We keep getting asked for a robot by workshops that carve moulds, models and signs from foam, wood, plastics and light alloy. Their blanks are too big for a milling machine. So I'd like a floor-standing six-axis robot arm that comes with a milling spindle. Plan on 1,000 a year. It has to carry 60 kg at the flange, spindle included, with that load's centre up to 200 mm ahead of the flange and 150 mm off its axis. The wrist centre should reach at least 1.8 m from the base's upright axis, and the arm must turn through at least 330° about that axis. I want 90°/s or more on the three main axes and 200°/s or more on the wrist. It should come back to a point within 0.1 mm.

The spindle needs at least 4 kW and 16,000 rpm. Operators change cutters by hand. Customers will bolt on other tools too, so the flange is ISO 9409-1-100-6-M8. Supply is three-phase 400 V. The drives' inverters sit in a separate cabinet that we already have. Shops are dusty and things get splashed, so IP64.

It gets bolted to a concrete floor. Keep it under 850 kg, because customers move it with their own truck: the forks are 150 × 60 mm and open to 1,050 mm between centres. If the power goes, every axis has to stay where it is. If the control fails and the arm runs into the end of its turn about the base, at full speed and fully loaded, something mechanical has to catch it.

**Design reasoning**

**What 60 kg at full stretch asks of each axis**

The links set the levers. The shoulder lies 350 mm out and 815 mm up, the link arm is 850 mm long, and the wrist centre lies 820 mm ahead of the elbow and 145 mm above it. Reach is 350 + 850 + √(820² + 145²) = 2,033 mm.

The flange is 170 mm from the wrist centre, so the load's centre is up to 370 mm ahead of it and 150 mm aside, or 400 mm away. I estimate the moving masses at 160 kg (link arm), 95 kg (arm) and 33 kg (wrist).

- A2: 9.81 × (60 × 2.08 + 160 × 0.42 + 95 × 0.9 + 33 × 1.5) = 3.2 kNm.
- A3: 60 × 9.81 × 1.23 = 720 Nm, about 1.0 kNm with the arm's own weight.
- A4 and A5: 60 × 9.81 × 0.40 = 235 Nm. A6: 60 × 9.81 × 0.15 = 88 Nm.

**Choosing the layout**

| Choice | Alternative | Why it loses |
|---|---|---|
| Jointed arm on a turning column | Gantry with a tilting head | To cover a 1.8 m radius its bridge must span 3.6 m, and its posts close the cell |
| Wrist motors behind the elbow | Motors at the wrist | 19.5 kg moved 1.1 m outward takes 210 of the 490 Nm that A2 has left |
| A2 carries the weight alone | Spring balancer | The motor and reducer hold 3.2 kNm unaided; a balancer adds mass and service |
| Trailing A1 stop | Fixed tooth | Two 80 mm buffers and the tooth leave only ±132° |
| Spindle square to the flange axis | Spindle in line with it | In line, A6 only turns the cutter about itself |

**Six drives, need against rating**

At 2.03 m, 1 arc minute of play is 0.6 mm at the wrist. Every axis therefore gets a cycloidal reducer whose own bearings carry the joint; A5 also has a support bearing on its far side. The rating is stall torque × ratio × 0.8, less 5% a belt and 3% a bevel pair, and never above the reducer's own rating.

| Axis | Motor, Nm | Ratio | Need, Nm | Drive, Nm | Reducer, Nm | °/s |
|---|---|---|---|---|---|---|
| A1 | 27 | 141 | acceleration | 3,000 | 3,700 | 128 |
| A2 | 27 | 171 | 3,200 | 3,690 | 3,700 | 102 |
| A3 | 18 | 141 | 1,000 | 2,000 | 3,700 | 128 |
| A4 | 4.5 | 101 | 235 | 340 | 400 | 260 |
| A5 | 4.5 | 105 | 235 | 330 | 410 | 245 |
| A6 | 4.5 | 81 | 88 | 245 | 245 | 322 |

A1 has about 2,200 J at full speed, or 880 kg·m². Rated torque brings it there in 0.66 s. Each motor has a 24 V brake that holds without power.

**Three shafts through one forearm**

Two tubes and a rod run inside each other from the elbow to the wrist. The outer tube drives the A4 reducer. The middle tube and the rod each drive a bevel pair, then a 15 mm toothed belt along the fork; A6 has a second bevel pair at the wrist centre. A5's peak puts 870 / (105 × 0.8) = 10.4 Nm on a pulley of 34 mm radius, or 300 N.

The rod turns at 4,350 rpm. At 22 mm thick and 688 mm long, held as if pinned at its ends, it whirls at (π/0.688)² × 0.0055 × 5,170 = 590 rad/s, or 5,600 rpm. The gears run in oil and the belts dry, with lip seals between them.

**Catching a runaway turn**

A dog under the column carries two crush tubes, each 60 kN over 50 mm (3,000 J). It takes a loose toothed ring along, up to 54° to either side, until the ring meets a lug on the base, one degree past ±185°. The 2,200 J use 37 mm of the stroke, or 49 mm if the drive still pushes with rated torque. The drive's peak alone presses with 7,400 / 0.194 = 38 kN, which doesn't crush a tube. A2 and A3 have polyurethane buffers at 200 mm radius.

**Castings for the links, bar and sheet for the rest**

| Pieces | Material | Process, and what it asks |
|---|---|---|
| Base, column, link arm | ductile iron | sand casting; 1.5° draft, 3 mm on machined faces |
| Arm housing, fork, swing housing | A356, T6 before any cut | sand casting with cores |
| Wrist root, belt cover, boxes, lids | A356, the wrist root also to T6 | gravity die casting; both boxes share one die, so it makes 2,000 a year |
| Shafts, sleeves, trunnions, tool flange | 42CrMo4 | turning; hardened and ground under seals |
| Pulleys | C45 where they hold a bearing, 42CrMo4 on motors, 6061 elsewhere | turning, grooves milled |
| Drum, skirt, connection housing | S235 | laser, then rolling or bending; 2 mm sheet |
| Stop dog and its plate | S355 | sawn; laser-cut |
| Spindle bracket | 6061 | turned, sawn and laser-cut, welded |

The link arm is iron for stiffness, since aluminium would bend more than twice as far. Its waist is a box of about 228 × 180 mm with 8 mm walls. A2's peak of 9 kNm stresses it to about 22 MPa before its corners are rounded. Beyond the elbow every kilogram loads A2 and A3, so the housings there are aluminium.

**Standing on concrete, riding on forks**

Three 30 mm plates take nine M16 anchors. A2's peak and the offset weight make about 10 kNm, so an anchor sees 2 × 10 / (9 × 0.35) = 6.3 kN. The anchors are tightened only after the base is bolted down, so the plates find their own places. The two fork pockets are 178 × 78 mm inside and 926 mm apart.

**Bought parts and cables**

Motors, reducers, bevel gears, belts, bearings, seals and buffers are bought. So is the spindle: 4.5 kW, 18,000 rpm, about 11 kg, with an ER25 collet closed by hand.

The motor harness loops round the base's neck with slack for A1, then climbs through the column's disc, passes round its right side and runs up inside the hollow link arm. No cable passes through the wrist. From the column on, the spindle's cable runs outside in a hose, clamped at the column, link arm, arm and flange.

**Assembly and service**

1. Build the column upside down with the A1 reducer and stop. Lower the base onto it, lay the cable loop and close the skirt.
2. Set it on the floor plates. Add the A1 motor and the A2 drive, then the link arm.
3. Add the arm with its A3 drive, then the A4 reducer, then the wrist, which is built at the bench.
4. Push in the drive tubes from behind. Tension the rear belts on slotted motor flanges, then insert the A6 motor with its rod.
5. Fit flange and spindle, fill the oil and zero each axis at its gauge.

The skirt cover and connection housing come off to change the harness. The wrist belts lie under one cover.

**Against the brief**

| Target | Verdict |
|---|---|
| 60 kg at 200 / 150 mm | drive torques met; A2 is closest, 3.2 of 3.69 kNm on estimated masses. The reducers' tilting moments are to be confirmed |
| 1.8 m reach | met, 2,033 mm |
| 330° about the base | met, 370° |
| 90 and 200°/s | met for single moves; slowest 102 and 245°/s. Lifting the full load at full stretch that fast takes about 7 kW from A2's 4.9 kW motor, so not continuously |
| 0.1 mm | not shown: at 2.03 m it is 0.17 arc minutes on A1 alone. The reducers' scatter must be had from their maker and added up over all axes, then tested |
| 4 kW, 16,000 rpm, hand change | met, 4.5 kW and 18,000 rpm |
| Flange standard, 400 V | met: six M8 on a 100 mm circle round a 63 mm bore; axis motors for 400 V, and a 380 V spindle, to which its inverter must be set. The 8 mm locating pin is pressed into the spindle bracket, slides 8 mm into the flange and comes off with the bracket. A 24 mm dowel pressed into the flange would stand out 16 mm, and other tools would need a hole that deep |
| IP64 | to be tested for the arm; **missed** for the spindle as long as its shaft has no such seal. Its cowl is open for its fan, so the motor behind it is ordered in an IP64 housing. Whether its shaft can be sealed like that at 18,000 rpm without blown air, which the arm doesn't carry, is still to be settled with its maker |
| 850 kg | met on the estimate of 725 kg; to be weighed once the column and the stop are strengthened |
| Concrete floor | open: the anchors' type and depth must be chosen for 6.3 kN each in the customer's concrete |
| 1,000 a year | open: makers must be asked whether they can supply 3,000 main reducers, 6,000 servomotors and 3,000 large iron castings |
| Forks | met for size and spacing; **missed** for the tool hose, which crosses behind the left pocket and ahead of the right one, and must be unclamped first; lifting to be tested. A driver who forgets crushes the spindle's cable, so the hose must be led clear of both forks and its slack for A2 worked out anew |
| Hold without power | brakes on all six axes; A2's must hold 3,200 / 171 = 19 Nm. The motors' data don't give that torque yet, so it must be ordered; holding torque to be tested |
| Runaway about the base | covered by calculation with the drive off; to be tested at rated torque, which leaves no reserve of stroke; **missed** if it keeps pushing at peak, which would need 100 mm of stroke. The tubes must crush at 100 kN instead, which takes 2,200 / (100 − 38) = 35 mm, or 42 mm if they prove a tenth softer. Ring, lug, dog and its screws then carry two thirds more and must be strengthened to suit; whether the reducers' bearings stand that blow is still to be checked |

Trade-offs I accept:

- There are no encoders on the outputs, so flex under the cutter isn't measured.
- The spindle's hose allows A4 and A6 less than their ±350°. How much less must be worked out and set in the control.
- Any buffer hit at speed is replaced.

What I don't accept and must still settle:

- The trailing ring may see 600 MPa in one corner with the 60 kN tubes, and the column 240 MPa at A2's peak. Tubes of 100 kN would make the ring's 1,000 MPa, while tempered 42CrMo4 of its thickness yields at about 650, so that corner must be enlarged. The 600 and the 240 MPa are estimates to be tested. Hard starts repeat the column's 240 MPa, more than common ductile iron endures for long. A long life is **missed** there, so its wall must be thickened; by how much has to be worked out, within the 125 kg left.
- The large castings may hide voids at their thick places, so the first ones are sectioned.
- The A1 and A2 motor plugs are rated for 30 A and carry about 45 A for seconds at peak torque; A3's carries 34 A. All three must be replaced by a larger size, such as M40.

The model that follows doesn't have five changes yet. Please don't release it for building until the stop, the column, the hose, the motor plugs and the spindle's shaft seal are put right.

design.py (build123d, millimetres) builds the pieces and their assembly, and ends with product, the parts list, where each made piece names the folder of its shop programs. Part 1 of 6:

FILE: design.py
"""Six-axis 60 kg industrial arm with a milling spindle.

Each link is drawn in its own frame: x ahead, y to the robot's left, z up, with the link arm upright and the forearm level.
"""
import math
from functools import cache
from typing import NamedTuple

from build123d import *


# ---------------------------------------------------------------- axes
SHOULDER_X, SHOULDER_Z = 350, 815
LINK_LENGTH = 850
ELBOW_OFFSET, FOREARM = 145, 820
FLANGE_X = 170
POSE = {"A1": 0, "A2": -105, "A3": 118.5, "A4": 8, "A5": -13, "A6": -10}  # the controller's angles
RANGE = {"A1": (-185, 185), "A2": (-135, 35), "A3": (-120, 158), "A4": (-350, 350), "A5": (-119, 119), "A6": (-350, 350)}

# ---------------------------------------------------------------- shop sizes
STOCK, DRAFT = 3, 1.5  # on machined faces of castings; degrees
SLIP, TIGHT, LEAD = 0.06, 0.01, 0.8  # play of a pilot; interference of a bearing seat (m5); lead-in chamfer
SEAL_LEAD, SEAL_TIGHT = 20, 0.08  # degrees of the cone that opens a seal's lip (DIN 3760); oversize of its case
KEY_TIGHT = 0.02  # a key seat is P9
SHRINK_FIT = 0.002  # a hub's interference per mm of bore
KEYED_FIT = 0.03  # of a keyed steel hub (H7/r6) that has a bearing seat beside its bore
PITCH = {3: 0.5, 4: 0.7, 5: 0.8, 6: 1, 8: 1.25, 10: 1.5, 12: 1.75, 16: 2, 20: 2.5}
CLEARANCE = {3: 3.4, 4: 4.5, 5: 5.5, 6: 6.6, 8: 9, 10: 11, 12: 13.5, 16: 17.5, 20: 22}
DRILL_POINT = 140
WASHER_T = 1.2  # DIN 9021 M5
CAP_HEAD = {3: (5.5, 2.5), 4: (7, 3), 5: (8.5, 4), 6: (10, 5), 8: (13, 6), 10: (16, 8), 12: (18, 10), 16: (24, 14), 20: (30, 17)}  # ISO 4762: head, key
BUTTON_HEAD = {3: (5.7, 1.65, 2), 4: (7.6, 2.2, 2.5), 5: (9.5, 2.75, 3), 6: (10.5, 3.3, 4)}  # ISO 7380: head, height, key
HEXAGON = {6: (10, 5.2, 4), 16: (24, 14.8, 10)}  # across flats, nut ISO 4032, head ISO 4017
KEY, KEY_LENGTH, SHORT_KEY, KEY_DEPTH, KEY_TOP = 4, 12, 8, 2.5, 1.8  # DIN 6885 A: depth in the shaft and in the hub
BEARINGS = {"6800": (10, 19, 5), "6001": (12, 28, 8), "6904": (20, 37, 9), "6004": (20, 42, 12), "6204": (20, 47, 14), "6805": (25, 37, 7), "6807": (35, 47, 7),
            "6909": (45, 68, 12), "6810": (50, 65, 7), "16010": (50, 80, 10), "6815": (75, 95, 10)}  # bore, outside, width
OPEN_BEARINGS = ("6800", "6004", "6805", "16010")  # these run in the gears' oil; the others are sealed
C4_BEARINGS = ("6001", "6805", "6807")  # both their rings are tight, which takes about 0.02 of their play; the others are C3

# ---------------------------------------------------------------- base
LOBES = (0, 120, 240)
PLATE_T = 30
PLATE_OUTLINE = [(258, -160, 6), (280, -212, 6), (330, -212, 6), (374, -95, 90), (374, 95, 90), (330, 212, 6), (280, 212, 6), (258, 160, 6)]
ANCHORS, ANCHOR_LENGTH, ANCHOR_HOLE = [(306, -180), (350, 0), (306, 180)], 65, 20
FOOT_T, FOOT_R, LOBE_R, LOBE_HALF, LOBE_CORNER = 36, 286, 332, 44, 36
FOOT_BOLT_R, FOOT_BOLT_HALF, FOOT_PIN = 298, 40, 16
TRAY_Z, RIM_TOP, RIM_T = 20, 58, 16  # the cable tray inside the drum
NECK_FOOT_R, NECK_TOP_R, NECK_WALL = 172, 140, 13
A1_FACE = 300  # output face of the A1 reducer
SHEET = 2
BRUSHED_EDGE = 0.3  # the break on the open edges of long sheets and plates
DRUM_R, DRUM_TOP, DRUM_SCREW_Z = 265, 352, 47
WINDOW_Z, WINDOW_ANGLE = (95, 275), 50
DRUM_SPAN = (180.3, 539.7)  # its seam stays open behind the connection housing, so it closes on the spigot
SKIRT_R, SKIRT_Z, SKIRT_SCREW_Z, SKIRT_SCREWS = 271, (340, 476), 420, (0, 80, 140, 185, 280, 345)
SKIRT_SEAM, STRAP_ANGLE, STRAP_SCREW_Z = 206, 12, (408, 443)
SKIRT_SPANS = ((-7.4, SKIRT_SEAM - 0.1), (SKIRT_SEAM + 0.1, 352.4))  # the skirt, and its cover that comes off sideways
TAB_T, TAB_W, TAB_FOOT, TAB_LEG, TAB_HOLE = 3, 20, 42, 70, 30
DUCT_HALF, DUCT_X, DUCT_Z, DUCT_EAR, DUCT_EAR_ANGLE, DUCT_SCREW_Z = 160, -380, (80, 330), 40, 47, (110, 312)
STAND_X, STAND, STAND_WALL, STAND_H, STAND_PLATE = -344, 40, 3, 82, (64, 130, 8)  # for a cable holder
BOX, BOX_DEPTH, BOX_WALL, BOX_CORNER, BOX_X, BOX_Z, BOX_PORT = 160, 74, 5, 10, -296, 220, 56
LID_DEPTH, LID_SCREW_HALF, BOX_SCREW_HALF = 16, 69, 32
POWER_D, SIGNAL_D, SPINDLE_LEAD_D, EARTH_D = 26, 16, 14, 7
GLAND_HOLES = {POWER_D: (0, 8.5), SPINDLE_LEAD_D: (-4, -14.5), EARTH_D: (14, -10)}  # each cable has its own hole into the motor box
LOOP_R, LOOP_SADDLES, BIGHT_ANGLE, SADDLE_T = (216, 234), ((240, 255), (228, 243)), 360, 8  # the conduit in the drum: on the tray, and under the column
DRAG_Z, DRAG_T, DRAG_SEAT_R, DRAG_PLAY, DRAG_R, DRAG_TOOTH_R, DRAG_TRAVEL = 276, 25, 134, 0.5, 170, 208, 54  # the A1 stop's trailing ring
NECK_LUG_R, NECK_LUG_H, NECK_LUG_ANGLE = 160, 16, 12  # runs in a recess under the trailing ring
DOG_ANGLE, DOG_RING_R, DOG_PLATE_R, DOG_PLATE_T = 225, 168, 254, 15
DOG_W, DOG_H, DOG_MITRE, DOG_R = 40, 50, 30, 194  # the dog's bar and its two ends; the circle along which its buffers are crushed
DOG_PIN, DOG_PIN_LENGTH, DOG_PIN_DEPTH, DOG_PIN_ANGLE = 12, 55, 10, 67.5  # shut in between blind holes in column and dog plate
DOG_PIN_HOLE, DOG_PIN_WAY = 12.1, 12.6  # in dog plate and reducer case; the pins only back up the screws' friction
DOWEL_POSITION, DOG_PIN_POSITION = 0.02, 0.04  # the zone of a pin's hole about the pilot of its joint
# A1 at full speed, stretched out with its payload, has 2200 J with its motor's rotor; the drive's peak torque alone presses a buffer with 38 kN
CRASH_D, CRASH_H, CRASH_STROKE, CRASH_KN, CRASH_NOSE, CRASH_DOME = 40, 80, 50, 60, 24, 40
POST_ANGLE, POST_R, POST_D, POST_PIN, POST_SEAT, POST_SLOT = 172, 288, 25, 16, 22, 32  # carries the A1 notch
BOARD, BOARD_T, BOARD_HOLE_HALF, BOARD_Z = 116, 1.6, 50, 24
DATA_HEADER, RESOLVER_HEADERS = (-52, -4), [(x, y) for y in (48, -48) for x in (-38, -9, 20)]  # their first pins

# ---------------------------------------------------------------- rotating column
DISC_R, DISC_Z, DISC_T, HUB_R, COLUMN_WALL = 295, 478, 14, 164, 10
TURRET_R, TURRET_Y, TURRET_TOP = 204, 26, 598
BARREL_R, SHROUD_R, SHROUD_Y = 170, 166, -133
BOOT_Y, BOOT_SLOPE, BOOT_BACK = 232, 0.19, -97  # the left face lies at y = BOOT_Y - BOOT_SLOPE x
BOOT_ROWS = [(0, 0, 268), (0.22, 1.5, 265), (0.44, 3, 254), (0.66, 5, 234), (0.88, 8, 204)]  # share of the width, inset, toe x
BOOT_BACK_LINE = [(140, 735, 110), (-12, 712, -40), (-50, 614, 56), (40, 440, 50)]  # x, z, radius: brow, hollow, heel, foot
BOOT_BEAD_R, BOOT_BEAD_X, BOOT_BEAD_H, BOOT_BEAD_LEAN = (30, 4), 86, 180, 6  # foot, tip: along the right wall's edge at the motor's well
HOOD = [(SHOULDER_X, SHOULDER_Z, 134), (140, 738, 60)]
PAD_Y, PAD_Z, PAD_W, PAD_H = 256, 620, 170, 84
PAD_DEPTHS, PAD_FLOOR = (105, 124), TURRET_TOP + 4  # left, right; the right pad stands on the turret's rim
POCKET_W, POCKET_H, POCKET_WALL, POCKET_LENGTH, POCKET_Y, POCKET_Z = 190, 90, 6, 240, 463, 703
POCKET_PLATE_T, WEB_T, WEB_X = 12, 10, 32
PORT_R, PORT_ANGLE, TOOL_PORT, PORT_Z = 243, 20, (-236, 90), 506  # cable ways through the disc
CLIP_Y = -283
STOP_R, STOP_Y, BUFFER_D, BUFFER_H = 200, -124, 40, 30
STOP_BUTTRESS = (166, 50)  # where the back of an A2 stop runs into the barrel
STAY_PAD, STAY_PAD_X, STAY_PAD_Z, STAY_PAD_TILT = (76, 28, 52), 428, 630, 140  # under the shoulder, for the hose's stay
DISC_EAR_R, DISC_EARS = 324, (150, -150)

# ---------------------------------------------------------------- link arm
OUTPUT_Y, WEB_PLATE = -150, 25  # output faces of the A2 and A3 reducers; the plate that is bolted to them
LINK_R2, LINK_R3, LINK_WAIST_R = 160, 142, 2300
LINK_PARTING, LINK_WALL, LINK_EDGE = -215, 8, {-1: 30, 1: 22}
LINK_OUTER = [(-190, -245), (-40, -304), (120, -339), (330, -361), (540, -368), (720, -342), (860, -298), (1020, -238)]  # z, y
LINK_INNER = [(-190, -156), (0, -156), (170, -161), (330, -183), (520, -186), (690, -162), (850, -156), (1020, -156)]
RECESS_R, LINK_BOSS_Y = 122, -136
LUG_HALF, LUG_Y, LUG_R = 52, -104, (170, 228)
LUG_WALL, LUG_TIP = 14, 26  # the stop lugs are cored out from inside
LINK_PADS = [(208, -360), (628, -370)]  # z, y
LINK_BADGE, LINK_BADGE_TILT = (296, -354), 4.3  # z, y
LINK_RIB_R, LINK_RIB_ANGLES = 183, (-60, 0)
HARNESS_D, HARNESS_Y, HARNESS_HOLE = 50, -262, 60

# ---------------------------------------------------------------- arm
ARM_FRONT, ARM_REAR, ARM_R, ARM_WALL, ARM_BORE = 430, -190, 92, 8, 130
ARM_ROWS = [(-100, 86, 26), (340, 90, 26), (357, 90, 35), (374, 91, 57), (391, 92, 79), (408, 92, 88)]  # x, half width, corner radius
GEARCASE = [(0, 0, 166), (330, 92, 34)]
HEAD_Y, HEAD_Z = (-94, 226), (96, 256)
HEAD_ROWS = [(0, 60), (50, 48), (100, 18), (150, -18), (208, -56)]  # y, x of the brow
EAR = (36, -200, 30)
PASSAGE, PASSAGE_Y = (256, 76), (-96, 90)  # the harness crosses the arm here
ARM_SIDE_HOLES = ((329, 157), (350, 84))
ARM_POSTS, POST_Z, POST_HALF = (180, -135), 264, 28
BELT_ROOM_X, BULKHEAD_X = (-178, -122), -104
A4_MOTOR_ANGLE, REAR_CENTRES = 12, 150
BELT_PITCH, BELT_W, BELT_T, PITCH_LINE = 5, 15, 1.7, 0.57  # HTD 5M
GROOVE_R, GROOVE_DEPTH, TIP_R, TIP_SPREAD = 1.6, 2.2, 0.48, 2.19  # the HTD 5M groove: its floor, and the rounded tips on each side of it
PULLEY_W, PULLEY_LIP, LIP_RISE, PULLEY_CHAMFER = 18, 1.5, 3, 0.3
REAR_TEETH, WRIST_TEETH, WRIST_BELT = 40, 44, 710
MOTOR_SHIFT, MOTOR_SLOT_ANGLE = 5, 135  # the A4 and A5 motors slide this far in their flanges' slots to tension their belts
IDLER_Z, IDLER_THROW, IDLER_FLOOR, IDLER_SHANK = 20.5, 5.5, 76, 12  # the wrist belts' eccentric idlers, which give 3 mm of belt each way
O_RING_SQUEEZE, O_RING_GROOVE, CAP_CORD, CAP_GROOVE_Z = 0.2, 1.35, 2.5, -6  # the first two as shares of the cord
A5_PULLEY_X, A4_PULLEY_X = -175, -154  # their rear faces
SPLINE_LENGTH, RUN_OUT = 24, 14  # involute splines of module 1

# ---------------------------------------------------------------- wrist, from the wrist centre
ROOT_X, ROOT_LENGTH, ROOT_FLOOR, ROOT_BORE, ROOT_TURN = ARM_FRONT - FOREARM, 42, 14, 170, -35
ROOT_O_RING, ROOT_CORD = 126, 2  # under the A4 carrier, round its bore, screws and dowel
FORK_REAR, FORK_FLANGE_T = -310, 12
FORK_ROWS = [(-302, 72, 65, 54), (-260, 73, 66, 52), (-210, 74, 67, 44), (-160, 75, 68, 34), (-90, 76, 68, 26)]  # x, left side, half height, corner radius
CHEEK_Y, CHEEK_R, CHEEK_FLOOR, CHEEK_RECESS, CHEEK_FACET = (80, 106), 80, 96, 106, (-108, -190)
CASE_Y, CASE_FLOOR, CASE_R, CASE_REAR, CASE_CORNER, CASE_RIM = (-65, -104), -77, 64, -294, 40, 15
WEDGE_GAP, WEDGE_BUFFER = 82, 96
CROSS_X, CAP_Y, CAP_D, CAP_BORE = -240, 76, 90, 76
COVER_DEPTH, COVER_WALL, COVER_SEAT, GASKET_T, SIGHT_X = 26, 6, 10, 1, -58
SWING_R, SWING_BACK, NOSE_R = 88, -60, 74
A5_FACE, A6_FACE = 82, 148  # output faces of their reducers
BEVEL_MODULE, BIG_TEETH, SMALL_TEETH = 2, 36, 22
BACKLASH, SHIM = 0.05, 1  # of a pair of bevels, set by the shim behind one of them
TRUNNION_D, TRUNNION_T, TRUNNION_SPIGOT, TRUNNION_LENGTH, TRUNNION_CORD, TRUNNION_GROOVE_Z = 75, 17, 50, 24, 2, -5
SHAFT_D, SHAFT_COLLAR, SLEEVE_D, SLEEVE_COLLAR = 12, 15, 20, 25
SLEEVE_Y, INNER_PULLEY_Y, OUTER_PULLEY_Y = (13, 88.5), 79, 101  # measured toward the cover
SMALL_BACK, BIG_FRONT, BIG_BACK, TUBE_GEAR_SEAT, ROD_GEAR_SEAT, PINION_FACE = 36, 33, 60, 56, 35, 78  # from the bevels' apex
PINION_HOUSING_D, PINION_FLANGE_D, PINION_FLANGE_T = 50, 76, 6
FORK_PLUGS, FORK_PLUG_Z = ((-275, 0), (-165, 0)), 66
FORK_OIL_WAYS = ((-37, 45), (-37, -45), (50, 30), (50, -30))  # from the fork's chamber to the A4 reducer

# ---------------------------------------------------------------- flange and tool
FLANGE_D, FLANGE_PCD, FLANGE_BORE, FLANGE_PIN = 125, 100, 63, 8  # ISO 9409-1-100-6-M8
ADAPTER_D, ADAPTER_T = 146, 20
STEM, STEM_WALL, STEM_LENGTH, STEM_HOLES, STEM_HOLE_D = 60, 4, 114, (30, 84), 32
BACK_T, BACK_HALF, BACK_Z = 12, 42, (-196, 34)
GUSSET_T, GUSSET_X, GUSSET_Z = 8, 74, 130
SPINDLE_X, SPINDLE_HALF, SPINDLE_Z, COWL_H = 378, 52, (-208, -12), 42
SPINDLE_NOSE, HOLDER_END, NUT_END, CUTTER_TIP, CUTTER_D = -254, -284, -306, -338, 6
COLLET_D, COLLET_LENGTH, COLLET_HEAD, COLLET_TAPER, COLLET_CONE, NUT_THREAD = 26, 34, 5, 8, 30, 32  # ER25 to DIN 6499, nut M32 x 1.5
SHAFT_MOUTH, SHAFT_FLATS = NUT_END + 9, 27
COLLAR_X, COLLAR_T, COLLAR_FLATS, COLLAR_BOSS, COLLAR_TURN = 147, 22, 168, 40, 14
BOOM_D, BOOM_WALL, BOOM_R, BLOCK, BLOCK_LENGTH = 30, 3, (76, 336), 46, 104
HOSE_D, CLAMP_H, CLAMP_LENGTH, CLAMP_SCREW_HALF = 35, 36, 50, 28
CARRIER_T, CARRIER_OUTLINE = 8, [(-225, -130, 15), (355, -130, 15), (355, 42, 15), (-225, 42, 15)]
CARRIER_CLAMPS = [(285, 4), (150, -92)]
STAY_T, STAY_REACH = 8, (26, -34)

# ---------------------------------------------------------------- zeroing gauges: each feeler meets a notch on the next link at 0, -90, 90, 0, 0, 0
GAUGE_L, GAUGE_W, GAUGE_T = 40, 20, 8
GAUGE_PIN, GAUGE_PIN_LENGTH = 3, 10
DIAMOND_LAND, DIAMOND_ANGLE = 0.25, 30  # a diamond pin's lands, as a share of its diameter: they let its hole stray by 0.12
FEELER_D, FEELER_HOLE, SHORT_FEELER, LONG_FEELER, NOTCH_DEPTH = 3, 5, 15, 34, 2  # drawn back by its spring; the probe pushes it 6 further
NOTCH_PIN_D, NOTCH_PIN_LENGTH, NOTCH_HEAD_D, NOTCH_HEAD_T = 10, 12, 16, 4
A1_GAUGE_R, A2_GAUGE_R, GAUGE_EAR_Y, GAUGE_EAR_T = 280, 185, -177, 25
GAUGE_EAR = [(-A2_GAUGE_R, 10, 18), (-A2_GAUGE_R, -10, 18), (-120, 0, 46)]
A4_GAUGE_Z, A6_GAUGE_TURN, A6_GAUGE_TILT, A6_GAUGE_REACH = 27, -140, 20, 30


# ================================================================ frames and features
def level(z, x=0, y=0, way=1):
    return Plane((x, y, z), x_dir=(1, 0, 0), z_dir=(0, 0, way)).location


def across(y, x=0, z=0, way=1):
    return Plane((x, y, z), x_dir=(1, 0, 0), z_dir=(0, way, 0)).location


def along(x, y=0, z=0, way=1):
    return Plane((x, y, z), x_dir=(0, 1, 0), z_dir=(way, 0, 0)).location


def under(z):
    return level(z, way=-1)


def turn(angle):
    return Rot(0, 0, angle)


def polar(r, angle):
    return r * math.cos(math.radians(angle)), r * math.sin(math.radians(angle))


def circle_of(d, count, start=0):
    return tuple(polar(d / 2, start + 360 * k / count) for k in range(count))


def groups_of(r, *angles):
    """Three equal groups of holes, one over each post of a reducer's carrier."""
    return tuple(polar(r, lobe + a) for lobe in LOBES for a in angles)


def housing_seat(size):
    """Diameter (N7; to 30 mm K7) and depth of the seat that holds a bearing's outer ring in aluminium."""
    _, d, width = BEARINGS[size]
    return d - (2 if d > 30 else 1) * TIGHT, width


def turning_seat(size):
    """Diameter (N7) and depth of the seat in steel for an outer ring that turns under a standing load."""
    _, d, width = BEARINGS[size]
    return d - 2 * TIGHT, width


def sliding_seat(size):
    """Diameter (H7) of the seat for a floating outer ring whose load stands still or only swings."""
    return BEARINGS[size][1] + TIGHT


def hub_bore(d):
    return round(d * (1 - SHRINK_FIT), 2)


def corners(x, y):
    return ((x, -y), (x, y), (-x, y), (-x, -y))


def rounded_box(x0, x1, y0, y1, r):
    return [(x1 - r, y0 + r, r), (x1 - r, y1 - r, r), (x0 + r, y1 - r, r), (x0 + r, y0 + r, r)]


def repeated(circles, count):
    """The circles of one sector, all round the origin."""
    return [(*polar(math.hypot(x, y), math.degrees(math.atan2(y, x)) + 360 * k / count), r) for k in range(count) for x, y, r in circles]


CENTRE = ((0, 0),)
HERE = Location()
SIDE = across(0, way=-1)  # the side view: its x is x, its y is z, its z is -y


class Seat(NamedTuple):
    """A round machined face or bore: its floor lies at `at`; `core` is the diameter that is open before."""
    name: str
    at: Location
    d: float
    height: float
    core: float = 0
    fit: bool = False


class Flat(NamedTuple):
    """A machined pad, w along x and h along y."""
    name: str
    at: Location
    w: float
    h: float
    height: float
    corner: float = 6


class Notch(NamedTuple):
    """A 90 degree V groove along x, down from `at`."""
    name: str
    at: Location
    length: float


class Holes(NamedTuple):
    """Holes down from `at`; kind is drill, ream, tap or spot (flat bottom)."""
    name: str
    at: Location
    points: tuple
    d: float
    depth: float
    kind: str = "drill"
    fine: float = 0

    @property
    def pitch(self):
        return self.fine or PITCH[self.d]

    @property
    def drilled(self):
        """Diameter and depth of the drill."""
        if self.kind == "tap":
            return round(self.d - self.pitch, 1), self.depth + 2 * self.pitch
        return (self.d - 0.25, self.depth + 1) if self.kind == "ream" else (self.d, self.depth)


class Bolts(NamedTuple):
    """A set of screws: their heads bear at `at`, and they pass `grip` before their thread."""
    name: str
    at: Location
    points: tuple
    size: int
    length: int
    grip: float
    standard: str = "ISO4762"

    def on(self, place):
        return self._replace(at=place * self.at)

    def clear(self):
        return Holes(self.name, self.at, self.points, CLEARANCE[self.size], self.grip + 0.5)

    def clear_from_behind(self):
        return Holes(self.name, self.at * under(-self.grip), tuple((x, -y) for x, y in self.points), CLEARANCE[self.size], self.grip + STOCK + 1)

    def sunk(self, d, depth):
        return Holes(self.name, self.at * level(depth), self.points, d, depth, "spot")

    def tapped(self, depth=0):
        return Holes(self.name, self.at * level(-self.grip), self.points, self.size, depth or self.length - self.grip + 2 * PITCH[self.size], "tap")

    def places(self, z=0):
        return [self.at * Pos(x, y, z) for x, y in self.points]


class Dowel(NamedTuple):
    """A pin that clocks a piloted joint: pressed in under the face at `at`, it stands half out of it."""
    at: Location
    d: int
    length: int

    def on(self, place):
        return self._replace(at=place * self.at)

    def seat(self):
        return Holes("dowel seat", self.at, CENTRE, self.d, self.length / 2 + 1, "ream")

    def slot(self):
        """Its length lies along x, toward the pilot."""
        depth = self.length / 2 + 0.5
        return Flat("dowel slot", self.at * under(depth), self.d + 1, self.d + TIGHT, depth, self.d / 2 - 1)

    def through(self, wall):
        return Holes("dowel socket", self.at * level(wall), CENTRE, self.d, wall + 1, "ream")


class Reducer(NamedTuple):
    """A two-stage cycloidal unit, along z from its carrier's face."""
    label: str
    kg: float
    ratio: int
    hub: float
    race: float  # radial height of the main bearings
    neck: tuple  # diameter, start
    flange: tuple  # diameter, from, to
    spigot: tuple  # diameter, end
    stack: float  # length of the carrier
    spur: float  # end of the first stage
    crank: tuple  # radius of the three cranks, their diameter
    pinion: float
    dowel: int
    case_bolts: Bolts
    carrier_bolts: tuple


class Motor(NamedTuple):
    """A brake servomotor with resolver, along z from its flange."""
    label: str
    kg: float
    flange: tuple  # square, across corners, thickness
    body: tuple  # square, across corners
    length: float
    cap: tuple
    pilot: float
    spline: tuple  # teeth, module
    bolts: Bolts
    slot: float = 0  # length that its screws can slide


# ---------------------------------------------------------------- bought drive units
MAIN = Reducer("cycloidal reducer 3700 Nm 141:1", 42, 141, 245, 9, (274, 20), (316, 30, 60), (276, 112), 112, 126, (66, 34), 56, 10,
               Bolts("case screws", under(30), circle_of(296, 16, 11.25), 12, 50, 30),
               (Bolts("outer carrier screws", under(-WEB_PLATE), groups_of(108, -32.5, -19.5, -6.5, 6.5, 19.5, 32.5), 12, 45, WEB_PLATE),
                Bolts("inner carrier screws", under(-WEB_PLATE), groups_of(82, -11, 11), 16, 50, WEB_PLATE)))
SHOULDER = MAIN._replace(label="cycloidal reducer 3700 Nm 171:1", ratio=171, pinion=52)
ROLL = Reducer("hollow cycloidal reducer 400 Nm 101:1", 7.5, -101, 136, 6, (158, 10), (184, 29, 66), (156, 69), 54, 63, (48, 13), 58, 6,
               Bolts("fork screws", level(66 + FORK_FLANGE_T), tuple(polar(85, s * a) for s in (1, -1) for a in range(45, 121, 15)), 6, 25, FORK_FLANGE_T),
               (Bolts("carrier screws", level(54), groups_of(56, -16, 0, 16), 8, 65, 54),))
BEND = Reducer("cycloidal reducer 410 Nm 105:1", 5.5, -105, 112, 6, (134, 5), (159, 12, 28), (136, 46), 46, 55, (31, 13), 22, 6,
               Bolts("A5 case screws", under(12), circle_of(148, 16, 11.25), 6, 30, 16),
               (Bolts("outer carrier screws", under(A5_FACE - CHEEK_FLOOR), groups_of(43, -26, 0, 26), 8, 25, CHEEK_FLOOR - A5_FACE),
                Bolts("inner carrier screws", under(A5_FACE - CHEEK_FLOOR), groups_of(31, -16, 16), 6, 25, CHEEK_FLOOR - A5_FACE)))
TWIST = Reducer("cycloidal reducer 245 Nm 81:1", 3.8, 81, 94, 5, (112, 5), (146, 12, 28), (112, 46), 46, 55, (27, 11), 22, 6,
                Bolts("A6 case screws", under(12), circle_of(126, 16, 11.25), 5, 25, 16),
                (Bolts("flange screws", under(-14), groups_of(39, -20, 0, 20), 6, 25, 14),))
MOTOR_FACE, CHAMBER_END, SHAFT_LENGTH = 195, 160, 58  # from a main reducer's output face; a motor's shaft
INPUT_SEAL, TUBE_SEAL, SLEEVE_SEAL = (60, 80, 10), (50, 65, 8), (SLEEVE_COLLAR, 35, 7)  # DIN 3760
NOSE_SEAL, ROD_SEAL, SHAFT_SEAL = (40, 47, 4), (25, 33, 4), (SHAFT_D, 16, 3)  # narrow seals between shafts that run in each other
ROLL_BEARINGS, PILOT_FLOOR = (4, 45), 13  # of the A4 input gear and the A5 input shaft, from their carriers' faces
BIG_MOTOR = Motor("AC servomotor 400 V 4.9 kW, 27 Nm at stall, 3000 rpm with 24 V brake, resolver and thermal protector", 25, (192, 246, 16), (172, 204), 280, (52, 25), 180, (14, 2),
                  Bolts("motor screws", level(16), circle_of(215, 4, 45), 12, 35, 16))  # IEC 60072 flange FF215
ELBOW_MOTOR = BIG_MOTOR._replace(label="AC servomotor 400 V 3.8 kW, 18 Nm at stall, 3000 rpm with 24 V brake, resolver and thermal protector", kg=19, length=215)
WRIST_MOTOR = Motor("AC servomotor 400 V 1.4 kW, 4.5 Nm at stall, 4500 rpm with 24 V brake, resolver, thermal protector and slotted flange", 6.5, (116, 138, 10), (112, 134), 165, (34, 6), 95, (13, 1),
                    Bolts("wrist motor screws", level(10), circle_of(115, 4, 45), 8, 22, 10), MOTOR_SHIFT)  # IEC 60072 flange FF115, slotted
PLUG_THREAD, PLUG_LENGTH, SOCKET_REACH = 20, 56, 26

# ---------------------------------------------------------------- where the units sit, each in its link's frame
A1_GEAR = level(A1_FACE)
A2_GEAR = across(OUTPUT_Y, SHOULDER_X, SHOULDER_Z)
A3_GEAR = across(OUTPUT_Y)
A3_CASE = A3_GEAR * turn(157.5)  # its drain plug lies clear of the stops
A2_CARRIER, A3_CARRIER = across(OUTPUT_Y) * turn(90), across(OUTPUT_Y, z=LINK_LENGTH) * turn(-90)
ROOT_AT = along(ARM_FRONT, z=ELBOW_OFFSET) * turn(ROOT_TURN)
A4_GEAR = along(ROOT_X + ROOT_FLOOR)
A5_GEAR = across(A5_FACE, way=-1)
A6_GEAR = along(A6_FACE, way=-1)
A1_MOTOR, A2_MOTOR, A3_MOTOR = A1_GEAR * level(MOTOR_FACE) * turn(90), A2_GEAR * level(MOTOR_FACE) * turn(180), A3_GEAR * level(MOTOR_FACE) * turn(110)
A4_OFFSET = polar(REAR_CENTRES, A4_MOTOR_ANGLE)
A4_MOTOR = along(ARM_REAR, A4_OFFSET[0], ELBOW_OFFSET + A4_OFFSET[1], -1) * turn(180)
A5_MOTOR = along(ARM_REAR, 0, ELBOW_OFFSET - REAR_CENTRES, -1)
A6_MOTOR = along(ARM_REAR, 0, ELBOW_OFFSET, -1) * turn(180)
OIL_PLUGS = {"A1": circle_of(214, 2), "A2": circle_of(226, 2, 103), "A3": circle_of(214, 2)}  # in the motor faces; A2's lie at the top and the bottom of its oil
CASE_DRAIN = turn(-22.5) * along(MAIN.flange[0] / 2 - 1, z=50)  # the lowest place of the A1 gear
SHAFT_LINE = along(0, z=ELBOW_OFFSET)
A4_TUBE = dict(stock=48, bore=38, d=45, teeth=43, rear=A4_PULLEY_X + 8, shoulder=-110, neck=409, front=498)
A5_TUBE = dict(stock=36, bore=26, d=35, teeth=33, rear=A5_PULLEY_X, shoulder=A4_PULLEY_X + 7, neck=482, front=528)
A6_ROD = dict(stock=22, d=15, teeth=13, end=52, rear=ARM_REAR + SHAFT_LENGTH, front=556)  # whirls from 5600 rpm, and runs at 4350
COUPLING_D, COUPLING_LENGTH, ROD_END_PLAY = 24, 44, 2
CROSS = across(0, CROSS_X, way=-1)
TRUNNIONS = (CROSS * level(-SWING_BACK), SIDE * level(-SWING_BACK))


class Stop(NamedTuple):
    """A buffer that the link's lug meets one degree past the end of its range; `frame` has its z along the lug there."""
    frame: Location
    way: int

    @property
    def seat(self):
        return self.frame * along(self.way * (LUG_HALF + BUFFER_H), STOP_Y, STOP_R, -self.way)


A2_STOPS = [Stop(Pos(SHOULDER_X, 0, SHOULDER_Z) * Rot(0, 90 + end + way, 0), way) for end, way in zip(RANGE["A2"], (-1, 1))]
A3_STOPS = [Stop(Rot(0, 270 - end + way, 0), way) for end, way in zip(RANGE["A3"], (1, -1))]
A5_STOPS = [Rot(0, end, 0) * level(-way * WEDGE_GAP, WEDGE_BUFFER, way=way) for end, way in zip(RANGE["A5"], (-1, 1))]
GAUGES = {"A1": turn(POST_ANGLE) * level(PORT_Z - 8, A1_GAUGE_R) * turn(90), "A2": across(GAUGE_EAR_Y, -A2_GAUGE_R, way=-1) * turn(90), "A3": across(-74, EAR[0], EAR[1] + 13) * turn(-10),
          "A4": along(ARM_R - 2.5, z=A4_GAUGE_Z), "A5": SIDE * level(IDLER_FLOOR, SIGHT_X), "A6": Rot(A6_GAUGE_TURN, 0, 0) * level(NOSE_R + 4, 108) * Rot(0, -A6_GAUGE_TILT, 0) * turn(-90)}
NOTCH_PINS = {"A2": Pos(SHOULDER_X, 0, SHOULDER_Z) * GAUGES["A2"] * level(GAUGE_T - LONG_FEELER - 2 - NOTCH_HEAD_T) * turn(90),
              "A3": Pos(0, 0, LINK_LENGTH) * GAUGES["A3"] * level(GAUGE_T - LONG_FEELER - 2 - NOTCH_HEAD_T) * turn(90)}
POST_AT, POST_LENGTH = turn(POST_ANGLE) * level(FOOT_T, POST_R), GAUGES["A1"].position.Z + GAUGE_T - LONG_FEELER - 2 - FOOT_T
DOG_AT = turn(DOG_ANGLE) * A1_GEAR * level(MAIN.flange[1] - DOG_PLATE_T)
DOG_SEATS = [turn(way * DOG_MITRE) * across(way * (CRASH_STROKE / 2 - CRASH_H), DOG_R, DRAG_Z + DRAG_T / 2 - DOG_AT.position.Z, way) for way in (1, -1)]  # square to the tooth at half the stroke
DOG_LENGTH, DOG_BLOCK_AT = 2 * DOG_SEATS[0].position.Y, level(-DOG_H / 2, DOG_SEATS[0].position.X)
DOG_PINS = tuple(polar(math.hypot(*MAIN.case_bolts.points[0]), way * DOG_PIN_ANGLE) for way in (1, -1))
DRAG_AT = turn(DOG_ANGLE - 180) * level(DRAG_Z)
TRAY_SADDLES = [turn(a) * level(TRAY_Z, LOOP_R[0]) for a in LOOP_SADDLES[0]]
DOG_SADDLES = [turn(a - DOG_ANGLE) * level(DOG_PLATE_T, LOOP_R[1]) for a in LOOP_SADDLES[1]]
PADS = (across(PAD_Y, z=PAD_Z) * turn(180), across(-PAD_Y, z=PAD_Z, way=-1))
BOXES = (across(DUCT_HALF, BOX_X, BOX_Z), across(-DUCT_HALF, BOX_X, BOX_Z, -1))  # motor box, resolver box
BOX_REAR, BOX_BOTTOM = along(-BOX / 2 + 2.6, z=40, way=-1), across(BOX / 2 - 2.6, -20, 40)
ELBOW_AT = turn(PORT_ANGLE) * level(PORT_Z, -PORT_R)
RATING_PLATE, RATING_X, RATING_Z = (74, 52, 0.5), 135, 568
RATING_AT = Pos(RATING_X, BOOT_Y - BOOT_SLOPE * RATING_X, RATING_Z) * turn(-math.degrees(math.atan(BOOT_SLOPE))) * across(0)
COLUMN_CLAMP = along(-108, 212, 640, -1) * turn(90)
STAYS = [across(y, z=z, way=-1) for z, y in LINK_PADS]
STAY_PAD_AT = Pos(STAY_PAD_X, 0, STAY_PAD_Z) * Rot(0, STAY_PAD_TILT, 0)
FRONT_STAY = STAY_PAD_AT * Rot(-DRAFT, 0, 0) * Pos(0, 30)
STAY_CLAMP = level(STAY_T, *STAY_REACH) * turn(90)
COLLAR_AT = along(COLLAR_X) * turn(COLLAR_TURN)
BLOCK_AT = COLLAR_AT * Pos(BOOM_R[1] - BLOCK_LENGTH / 2, 0, COLLAR_BOSS / 2)
BLOCK_CLAMP = level(BLOCK / 2, -16) * turn(90)
BACK_X = FLANGE_X + ADAPTER_T + STEM_LENGTH

# ---------------------------------------------------------------- screwed joints
FOOT_BOLTS = Bolts("foot bolts", level(FOOT_T), ((FOOT_BOLT_R, -FOOT_BOLT_HALF), (FOOT_BOLT_R, FOOT_BOLT_HALF)), 20, 60, FOOT_T)
DRUM_BOLTS = [Bolts("drum screw", turn(a) * along(DRUM_R, z=DRUM_SCREW_Z), CENTRE, 6, 12, SHEET, "ISO7380") for a in LOBES]
SKIRT_BOLTS = [Bolts("skirt screw", turn(a) * along(SKIRT_R, z=SKIRT_SCREW_Z), CENTRE, 6, 10, SHEET, "ISO7380") for a in SKIRT_SCREWS]
STRAP_BOLTS = [Bolts("strap screws", turn(SKIRT_SEAM + way * STRAP_ANGLE / 4) * along(SKIRT_R), tuple((0, z) for z in STRAP_SCREW_Z), 5, 8, SHEET, "ISO7380") for way in (-1, 1)]
TABS = [turn(a) * level(DISC_Z, math.sqrt((SKIRT_R - SHEET) ** 2 - (TAB_W / 2) ** 2), way=-1) for a in SKIRT_SCREWS]
TAB_BOLT = Bolts("skirt bracket screws", level(TAB_T), ((-TAB_HOLE, 0),), 6, 12, TAB_T, "ISO7380")
DUCT_BOLTS = [Bolts("housing screws", turn(s * (90 + DUCT_EAR_ANGLE)) * along(DRUM_R + SHEET), tuple((0, z) for z in DUCT_SCREW_Z), 6, 8, 2 * SHEET, "ISO7380") for s in (1, -1)]
BONDED_SEAL = (6.2, 11, 1)  # under each box screw
BOX_BOLTS = Bolts("box screws", level(BOX_WALL + BONDED_SEAL[2]), corners(BOX_SCREW_HALF, BOX_SCREW_HALF), 6, 16, BONDED_SEAL[2] + BOX_WALL + SHEET)
LID_BOLTS = Bolts("lid screws", level(BOX_DEPTH + 10), corners(LID_SCREW_HALF, LID_SCREW_HALF), 5, 20, 10)
BOARD_BOLTS = Bolts("board screws", level(BOARD_Z + BOARD_T), corners(BOARD_HOLE_HALF, BOARD_HOLE_HALF), 3, 10, BOARD_T, "ISO7380")
SOCKET_BOLTS = Bolts("socket screws", level(5), ((-30, 0), (30, 0)), 4, 12, 5)
POWER_SOCKETS = {"24B": 130, "6B": 70}  # bulkhead housings to EN 175301-801: their screws lie this far apart, and 32 across
POWER_SOCKET_BOLTS = {size: Bolts("socket screws", level(5), corners(length / 2, 16), 4, 10, 5) for size, length in POWER_SOCKETS.items()}
EARTH_BOLT = Bolts("earth screw", turn(138) * level(FOOT_T + 1, 281), CENTRE, 6, 12, 1, "ISO7380")
HOUSING_EARTH_BOLT = Bolts("housing earth screw", across(DUCT_HALF + 1, -260, 110), CENTRE, 6, 12, SHEET + 2, "ISO7380")
EARTH_STUDS = Bolts("earth studs", across(SHEET - DUCT_HALF, z=316), ((-252, 0), (-224, 0)), 6, 20, SHEET, "ISO7380")
STAND_BOLTS = Bolts("stand screws", level(STAND_PLATE[2]), ((0, -48), (0, 0), (0, 48)), 6, 8, 0, "ISO7380")
SADDLE_BOLT = Bolts("saddle screw", level(SADDLE_T - 4), ((0, 20),), 6, 16, SADDLE_T - 4, "ISO7380")
DRAG_KEEPERS = [Bolts("drag ring keeper", turn(a) * along(DRAG_SEAT_R, z=DRAG_Z + DRAG_T + 5.5), CENTRE, 5, 8, 0, "ISO7380") for a in LOBES]
DOG_BOLTS = Bolts("stop dog screws", under(0), MAIN.case_bolts.points, 12, MAIN.case_bolts.length + DOG_PLATE_T, DOG_PLATE_T)  # class 12.9, as all the reducers' screws
KEEPER_BOLTS = Bolts("bearing keeper screws", SHAFT_LINE * under(BELT_ROOM_X[1] - SHEET), circle_of(80, 2), 5, 10, SHEET, "ISO7380")
FLANGE_RING_BOLTS = Bolts("pulley ring screws", under(-1), circle_of(53, 4, 49.5), 3, 8, 1, "ISO7380")
BELT_FLANGE_BOLTS = Bolts("belt flange screws", under(-PULLEY_LIP), circle_of(44, 4, 45), 3, 8, PULLEY_LIP, "ISO7380")
INPUT_WASHER = (10.7, 17, 1.5)  # a bonded seal keeps the oil out of the input gear's screw hole and spline
INPUT_BOLT = Bolts("input gear screw", under(MAIN.stack + 1 - INPUT_WASHER[2] - MOTOR_FACE), CENTRE, 10, 45, MOTOR_FACE - SHAFT_LENGTH - MAIN.stack - 1 + INPUT_WASHER[2])
TUBE_RETAINER_AT = along(FORK_REAR + 4, way=-1)
TUBE_RETAINER_BOLTS = Bolts("tube retainer screws", level(SHEET), circle_of(94, 3), 5, 10, SHEET, "ISO7380")
PAD_BOLTS = Bolts("fork pocket bolts", level(POCKET_PLATE_T), tuple((x, y - 3) for x, y in corners(62, 19)), 16, 35, POCKET_PLATE_T, "ISO4017")
ELBOW_BOLTS = Bolts("conduit elbow screws", level(6), ((-38, -14), (14, 38)), 6, 16, 6)
CLIP_BOLT = Bolts("hose clip screw", level(PORT_Z + 2, 0, CLIP_Y), CENTRE, 6, 12, 2, "ISO7380")
CLAMP_BOLTS = Bolts("hose clamp screws", level(CLAMP_H + 1.5), ((0, -CLAMP_SCREW_HALF), (0, CLAMP_SCREW_HALF)), 6, 45, CLAMP_H + 1.5)
GAUGE_BOLTS = Bolts("gauge screws", level(GAUGE_T), ((-14, 0), (14, 0)), 4, 14, GAUGE_T)
GAUGE_PINS = [Dowel(Pos(way * 8, -way * 6), GAUGE_PIN, GAUGE_PIN_LENGTH) for way in (1, -1)]  # a round pin and a diamond pin
STAY_BOLTS = Bolts("hose stay screws", level(STAY_T), ((-18, 0), (18, 0)), 8, 18, STAY_T)
CARRIER_BOLTS = Bolts("carrier plate screws", level(POST_Z + CARRIER_T), tuple((x, s * POST_HALF) for x in ARM_POSTS for s in (-1, 1)), 8, 20, CARRIER_T)
ROOT_PCD = 152
ROOT_BOLTS = Bolts("wrist screws", level(10), circle_of(ROOT_PCD, 8, 22.5), 8, 25, 10)
ROOT_DOWEL = Dowel(Pos(*polar(ROOT_PCD / 2, 90)), 10, 20)
FORK_DOWEL = Dowel(turn(-140) * level(ROLL.flange[2], math.hypot(*ROLL.case_bolts.points[0])), 8, 20)
TRUNNION_BOLTS = Bolts("trunnion screws", level(10), circle_of(62, 6, 30), 5, 20, 10)
CAP_BOLTS = Bolts("cap screws", level(4), circle_of(83, 4, 40), 3, 10, 4, "ISO7380")
COVER_BOLTS = Bolts("cover screws", level(COVER_SEAT), ((55, 0), *((x, s * z) for x, z in ((32, 45), (-20, 56), (-88, 56), (-156, 56), (-224, 56), (-285, 28)) for s in (1, -1))),
                    5, 20, COVER_SEAT + GASKET_T)
COVER_AT = across(CASE_Y[1] - GASKET_T, way=-1)
END_BOLT = Bolts("pulley screw", level(OUTER_PULLEY_Y + PULLEY_W + PULLEY_LIP), CENTRE, 5, 10, PULLEY_LIP + 0.5, "ISO7380")
PINION_HOUSING_BOLTS = Bolts("pinion housing screws", level(PINION_FACE + PINION_FLANGE_T), circle_of(64, 4, 45), 5, 16, PINION_FLANGE_T)
ADAPTER_BOLTS = Bolts("tool screws", level(ADAPTER_T), circle_of(FLANGE_PCD, 6), 8, 30, ADAPTER_T)
SPINDLE_BOLTS = Bolts("spindle screws", under(0), tuple((y, 145 + z) for y, z in corners(28, 35)), 8, 25, BACK_T)
COLLAR_BOLT = Bolts("collar screw", across(14, -74, COLLAR_T / 2), CENTRE, 8, 30, 15)
BLOCK_BOLTS = Bolts("block screws", across(BLOCK / 2), ((-30, 0), (30, 0)), 6, (BLOCK - BOOM_D) // 2, 0, "ISO4026")


# ================================================================ modelling helpers
def outline(circles, inset=0):
    """The line that runs anticlockwise round circles (x, y, r) like a belt; a negative radius is a hollow."""
    circles = [(x, y, r - inset) for x, y, r in circles]
    following = circles[1:] + circles[:1]
    normals = [math.atan2(b[1] - a[1], b[0] - a[0]) - math.acos((a[2] - b[2]) / math.dist(a[:2], b[:2])) for a, b in zip(circles, following)]
    point = lambda c, a: (c[0] + c[2] * math.cos(a), c[1] + c[2] * math.sin(a), 0)
    edges = []
    for k, (circle, after) in enumerate(zip(circles, following)):
        start, end = normals[k - 1], normals[k]
        sweep = (end - start) % math.tau if circle[2] > 0 else -((start - end) % math.tau)
        edges += [Edge.make_three_point_arc(point(circle, start), point(circle, start + sweep / 2), point(circle, end)), Edge.make_line(point(circle, end), point(after, end))]
    return Wire(edges)

def profile(points, plane=Plane.XY):
    """A sketch through corners (u, v), or (u, v, radius) where they are rounded."""
    with BuildSketch(plane) as sketch:
        with BuildLine():
            Polyline(*[p[:2] for p in points], close=True)
        make_face()
        for u, v, radius in (p for p in points if len(p) == 3):
            fillet(sketch.vertices().sort_by_distance((u, v, 0))[0], radius)
    return sketch.sketch


def turned(points, at=HERE):
    """A body of revolution about z through corners (r, z)."""
    with BuildPart() as body:
        revolve(profile(points, Plane.XZ), Axis.Z)
    return at * body.part.solid()


def ring(bore, d, z0, z1, at=HERE):
    return turned([(bore / 2, z0), (d / 2, z0), (d / 2, z1), (bore / 2, z1)], at)


def prism(shape, z0, z1, at=HERE):
    face = Face(outline(shape)) if isinstance(shape, list) else shape.face()
    return at * Pos(0, 0, z0) * Solid.extrude(face, (0, 0, z1 - z0))


def boss(circles, height, edge=0, at=HERE, draft=DRAFT):
    """A drafted pad with a rounded top edge, on one circle or on the outline round several."""
    with BuildPart() as pad:
        if len(circles) == 1:
            with BuildSketch(), Locations(circles[0][:2]):
                Circle(circles[0][2])
            extrude(amount=height, taper=draft)
        else:
            extrude(Face(outline(circles)), height, dir=(0, 0, 1), taper=draft)
        if edge:
            fillet(pad.faces().sort_by(Axis.Z)[-1].edges(), edge)
    return at * pad.part.solid()


def lofted(*spans):
    """One solid through runs of sections: smooth within a run, creased where two runs meet."""
    first, *rest = [Solid.make_loft(sections) for sections in spans]
    return first.fuse(*rest, glue=True, tol=1e-4).solid() if rest else first


def quarter():
    """Steps round an edge radius: share of the rise, share of the inset."""
    return [(math.sin(math.radians(a)) / math.sin(math.radians(80)), 1 - math.cos(math.radians(a))) for a in range(0, 81, 20)]


def lean(depth):
    return abs(depth) * math.tan(math.radians(DRAFT))


def chips(cut):
    """The solids that one cut takes away."""
    if isinstance(cut, Flat):
        return [prism(rounded_box(-cut.w / 2, cut.w / 2, -cut.h / 2, cut.h / 2, cut.corner), 0, cut.height, cut.at)]
    if isinstance(cut, Notch):
        vee = [(0, -NOTCH_DEPTH), (NOTCH_DEPTH + 1, 1), (-NOTCH_DEPTH - 1, 1)]
        end = Pos(cut.length / 2, 0) * turn(-90) * Solid.revolve(profile([*vee[:2], (0, 1)], Plane.XZ).face(), 180, Axis.Z)
        return [cut.at * prism(profile(vee), -cut.length / 2, cut.length / 2, along(0)).fuse(end, turn(180) * end, glue=True)]
    if isinstance(cut, Seat):
        r, h = cut.d / 2, cut.height
        mouth = [(r, h - LEAD), (r + LEAD, h)] if cut.fit else [(r, h)]
        return [turned([(0, 0), (r, 0), *mouth, (0, h)], cut.at)]
    d, depth = cut.drilled
    tip = 0 if cut.kind == "spot" else d / 2 / math.tan(math.radians(DRILL_POINT / 2))
    step = [(d / 2, -cut.depth), (cut.d / 2, -cut.depth)] if d < cut.d else []
    hole = turned([(0, -depth - tip), (d / 2, -depth), *step, (cut.d / 2, 0), (0, 0)])
    return [cut.at * Pos(x, y) * hole for x, y in cut.points]


def machine(*cuts):
    """Takes seats, flats and notches, and then the holes, out of the piece that is being built."""
    for drilled in (False, True):
        solids = [solid for cut in cuts if isinstance(cut, Holes) == drilled for solid in chips(cut)]
        if solids:
            add(solids, mode=Mode.SUBTRACT)


def flank(teeth, module, angle, radius, thinner):
    """Half the angle that an involute tooth spans at a radius."""
    involute = lambda a: math.tan(a) - a
    base = teeth * module / 2 * math.cos(math.radians(angle))
    return math.degrees((math.pi / 2 - thinner / module) / teeth + involute(math.radians(angle)) - involute(math.acos(min(base / radius, 1))))


def spline_points(teeth, module=1, play=0):
    """A 20 degree involute spline with a tooth on +x, each short flank in straights; with play, or a negative one for a press fit, it is the hub's bore."""
    pitch = module * teeth / 2
    root, tip = pitch - module * (1 if play else 1.25), pitch + module + abs(play)
    radii = [root, *[pitch + module * height for height in ((-0.3, 0, 0.5) if teeth < 20 else (0,))], tip]
    return [polar(r, 360 * k / teeth + s * flank(teeth, module, 20, r, -2 * play)) for k in range(teeth) for s in (-1, 1) for r in radii[::-s]]


def spline_bore(teeth, z0, z1, module=1, play=SLIP / 2):
    add(prism(Face(Wire.make_polygon(spline_points(teeth, module, play))), z0, z1), mode=Mode.SUBTRACT)


def spline_end(teeth, z0, z1, module=1):
    add(prism(Face(Wire.make_circle(module * (teeth + 4) / 2), [Wire.make_polygon(spline_points(teeth, module))]), z0, z1), mode=Mode.SUBTRACT)


def o_ring_groove(d, z, cord):
    """The step of a spigot's line that ends at a groove, and the groove, for an O-ring that seals in the bore d."""
    half = O_RING_GROOVE * cord / 2
    return (d - SLIP, z - half), (d - 2 * (1 - O_RING_SQUEEZE) * cord, z + half)


def pulley_radius(teeth):
    return teeth * BELT_PITCH / math.tau - PITCH_LINE


def groove_circles(teeth):
    """The first tip, the floor and the second tip of a pulley's groove on +x."""
    r = pulley_radius(teeth) - TIP_R - 0.02
    tip = polar(r, math.degrees(math.asin(TIP_SPREAD / r)))
    return [(tip[0], -tip[1], TIP_R), (pulley_radius(teeth) - GROOVE_DEPTH + GROOVE_R, 0, -GROOVE_R), (*tip, TIP_R)]


def groove_outline(teeth, inset=0):
    """The room of that groove, closed in the air outside the pulley."""
    first, floor, second = [(x, y, -r) for x, y, r in groove_circles(teeth)]
    x, y = polar(pulley_radius(teeth) + GROOVE_R + 0.1, 200 / teeth)
    return outline([(x, y, GROOVE_R), second, floor, first, (x, -y, GROOVE_R)], inset)


def seal_lead(d, z, way, drop=1):
    """The cone on a shaft's step at z that leads a seal's lip up to the diameter d, which lies toward `way`."""
    return [(d / 2 - drop, z), (d / 2, z + way * round(drop / math.tan(math.radians(SEAL_LEAD)), 1))][::way]


class Idler(NamedTuple):
    """A wrist belt's eccentric, drawn at half its lift; its screw lies on the +x of `at`."""
    at: Location
    shoulder: float
    bolt: Bolts


def idler(side, pulley_y):
    """It presses on the back of the upper or the lower span, half way between the pulleys."""
    length = pulley_y + PULLEY_W + 1 - IDLER_FLOOR
    bolt = Bolts("eccentric screw", level(length), ((IDLER_THROW, 0),), 5, 5 * math.ceil(length / 5) + 10, length)
    return Idler(SIDE * level(IDLER_FLOOR, CROSS_X / 2, side * IDLER_Z), length - 2 * BEARINGS["6904"][2], bolt)


IDLERS = {"A6": idler(1, INNER_PULLEY_Y), "A5": idler(-1, OUTER_PULLEY_Y)}


def keyway(bore, z0, z1):
    add(Pos(0, -KEY / 2, z0) * Solid.make_box(bore / 2 + KEY_TOP, KEY, z1 - z0), mode=Mode.SUBTRACT)


def key_place(d, z):
    """The floor of a key seat on the +x side of a shaft along z."""
    return along(d / 2 - KEY_DEPTH, z=z) * turn(90)


def key_seat(d, z, length=KEY_LENGTH):
    add(key_place(d, z) * make_key(length, KEY_TIGHT), mode=Mode.SUBTRACT)


def dowel_hole(gear, at=HERE):
    """In the A4 carrier it lies on the screws' circle, inside the O-ring."""
    r = math.hypot(*gear.carrier_bolts[0].points[0]) if gear is ROLL else gear.hub / 2 - gear.dowel - 1
    return Holes("dowel hole", at, (polar(r, 180),), gear.dowel, gear.dowel + 1, "ream")


def gauge_holes(axis):
    return [GAUGE_BOLTS.on(GAUGES[axis]).tapped(), *[pin.on(GAUGES[axis]).seat() for pin in GAUGE_PINS]]


def gauge_cuts(axis):
    return [Flat(f"{axis} gauge pad", GAUGES[axis], GAUGE_L + 12, GAUGE_W + 4, 4), *gauge_holes(axis)]


def feeler_way(axis, depth):
    return Holes("feeler way", GAUGES[axis], CENTRE, FEELER_HOLE, depth)


def notch_pin_cuts(at):
    """The seat of a notch pin whose head stands on `at`."""
    return [Holes("notch pin face", at * level(NOTCH_HEAD_T), CENTRE, NOTCH_HEAD_D + 2, NOTCH_HEAD_T, "spot"), Holes("notch pin", at, CENTRE, NOTCH_PIN_D, NOTCH_PIN_LENGTH + 1, "ream")]


def output_cuts(axis, at, rim):
    """What the carrier of a main reducer is bolted to."""
    depth = LINK_BOSS_Y - OUTPUT_Y
    return [Seat(f"{axis} rim", at * level(depth), rim, STOCK + 1, MAIN.hub - 2 * STOCK), Seat(f"{axis} carrier pilot", at, MAIN.hub + SLIP, depth, 110, True), dowel_hole(MAIN, at),
            *[bolts.on(at).clear_from_behind() for bolts in MAIN.carrier_bolts], Seat(f"{axis} screw face", at * under(-WEB_PLATE), 238, STOCK + 1, 110)]


def gear_cuts(axis, at, motor, rim, height):
    """What the case and the motor of a main reducer are bolted to."""
    (_, _, face), (spigot, end), core = MAIN.flange, MAIN.spigot, INPUT_SEAL[0] + 8
    return [Seat(f"{axis} case face", at * under(face), rim, height, spigot - 2 * STOCK), Seat(f"{axis} case bore", at * under(end + 2), spigot + SLIP, end + 2 - face, spigot - 2 * STOCK, True),
            MAIN.case_bolts.on(at).tapped(), Seat(f"{axis} motor face", motor, 256, STOCK + 1, core), Seat(f"{axis} motor pilot", motor * level(-4), BIG_MOTOR.pilot, 4, core, True),
            Seat(f"{axis} seal bore", motor * level(-4 - INPUT_SEAL[2]), INPUT_SEAL[1], INPUT_SEAL[2], core, True), BIG_MOTOR.bolts.on(motor).tapped(),
            Holes("oil ways", motor, OIL_PLUGS[axis], 10.5, MOTOR_FACE - CHAMBER_END + 8), Holes("oil plugs", motor, OIL_PLUGS[axis], 12, 14, "tap", 1.5)]


def gear_room(at, chamber):
    """The cored room for a main reducer, its oil and its input gear."""
    bore, core = MAIN.spigot[0] / 2 - STOCK, INPUT_SEAL[0] / 2 + 4
    return turned([(0, 0), (bore, 0), (bore, MAIN.stack + 4), (chamber, MAIN.stack + 6), (chamber - 3, CHAMBER_END, 6), (core, CHAMBER_END), (core, MOTOR_FACE + 10), (0, MOTOR_FACE + 10)], at)


def stop_lug(stop, root, y, heel=None):
    """The block behind a buffer: it grows from the radius `root` and from the housing's side at y; with a heel it is a buttress."""
    face, back, top = LUG_HALF + BUFFER_H - lean(y - STOP_Y) + 6, LUG_HALF + BUFFER_H + 20, STOP_R + 18
    shape = [(stop.way * x, z, 6) for x, z in ((face, root + 6), heel or (back, root + 6), (back + 6 * bool(heel), top), (face, top))]
    return boss(shape[::stop.way], y - STOP_Y + 23, 3, stop.frame * across(y, way=-1))


def stop_cuts(stops):
    return [Holes("buffer stud", stop.seat * level(1), CENTRE, 10, 16, "tap") for stop in stops]


# ================================================================ base frame: ductile iron, parted at its sole
@cache
def base_skin():
    lobe = [(LOBE_R - LOBE_CORNER, -LOBE_HALF, LOBE_CORNER), (LOBE_R - LOBE_CORNER, LOBE_HALF, LOBE_CORNER), (0, 0, FOOT_R)]
    top, rim = A1_FACE + LINK_BOSS_Y - OUTPUT_Y + STOCK, DRUM_R - SHEET
    with BuildPart() as skin:
        add(boss(repeated(lobe, 3), FOOT_T + 2 * STOCK, 8, level(-STOCK)))
        add(turned([(0, TRAY_Z), (rim + STOCK, TRAY_Z), (rim + STOCK - 1, RIM_TOP), (0, RIM_TOP)]))
        add(turned([(0, TRAY_Z), (rim - RIM_T - 2, TRAY_Z, 8), (rim - RIM_T, RIM_TOP), (0, RIM_TOP)]), mode=Mode.SUBTRACT)
        add(turned([(0, 0), (NECK_FOOT_R + 30, 0), (NECK_FOOT_R + 30, TRAY_Z), (NECK_FOOT_R, TRAY_Z, 20), (NECK_TOP_R, A1_FACE - 40, 60), (NECK_TOP_R - 2, top), (0, top)]))
        add(boss(rounded_box(110, NECK_LUG_R + 10, -43, 43, 10), DRAG_Z + NECK_LUG_H + STOCK - TRAY_Z, 0, DRAG_AT * level(TRAY_Z - DRAG_Z)))  # the rib that ends in the A1 stop's lug
        add(boss([(0, 0, 22), (-12, 0, 24)], FOOT_T + 2 * STOCK, 3, POST_AT * level(-FOOT_T - STOCK)))
    return skin.part


@cache
def base_room():
    ceiling = A1_FACE - WEB_PLATE
    return turned([(0, -40), (NECK_FOOT_R - NECK_WALL + 2, -40), (NECK_FOOT_R - NECK_WALL + 4, -STOCK), (NECK_TOP_R - NECK_WALL, ceiling - 20), (NECK_TOP_R - NECK_WALL - 1, ceiling - STOCK, 6),
                   (58, ceiling - STOCK), (55, ceiling + 2), (0, ceiling + 2)])


def carrier_room(at):
    """The cast recess for a main reducer's carrier, relieved in the middle."""
    return turned([(0, -2), (55, -2), (58, STOCK), (MAIN.hub / 2 - STOCK - 1, STOCK, 3), (MAIN.hub / 2 - STOCK, 22), (0, 22)], at)


BASE_CUTS = [Seat("sole", under(0), 2 * LOBE_R + 30, STOCK + 1, 2 * (NECK_FOOT_R - NECK_WALL)), *output_cuts("A1", A1_GEAR, 2 * NECK_TOP_R + 10),
             *[FOOT_BOLTS.on(turn(a)).clear_from_behind() for a in LOBES], Holes("locating pin holes", under(0), circle_of(2 * FOOT_BOLT_R, 3), FOOT_PIN, FOOT_T + 1, "ream"), EARTH_BOLT.tapped(),
             Holes("notch post", POST_AT, CENTRE, POST_PIN, POST_SEAT + 1, "ream")]
BASE_JIG_HOLES = [*[bolts.tapped(RIM_T + 4) for bolts in DRUM_BOLTS], *[SADDLE_BOLT.on(at).tapped() for at in TRAY_SADDLES], *[bolts.tapped(14) for bolts in DRAG_KEEPERS]]
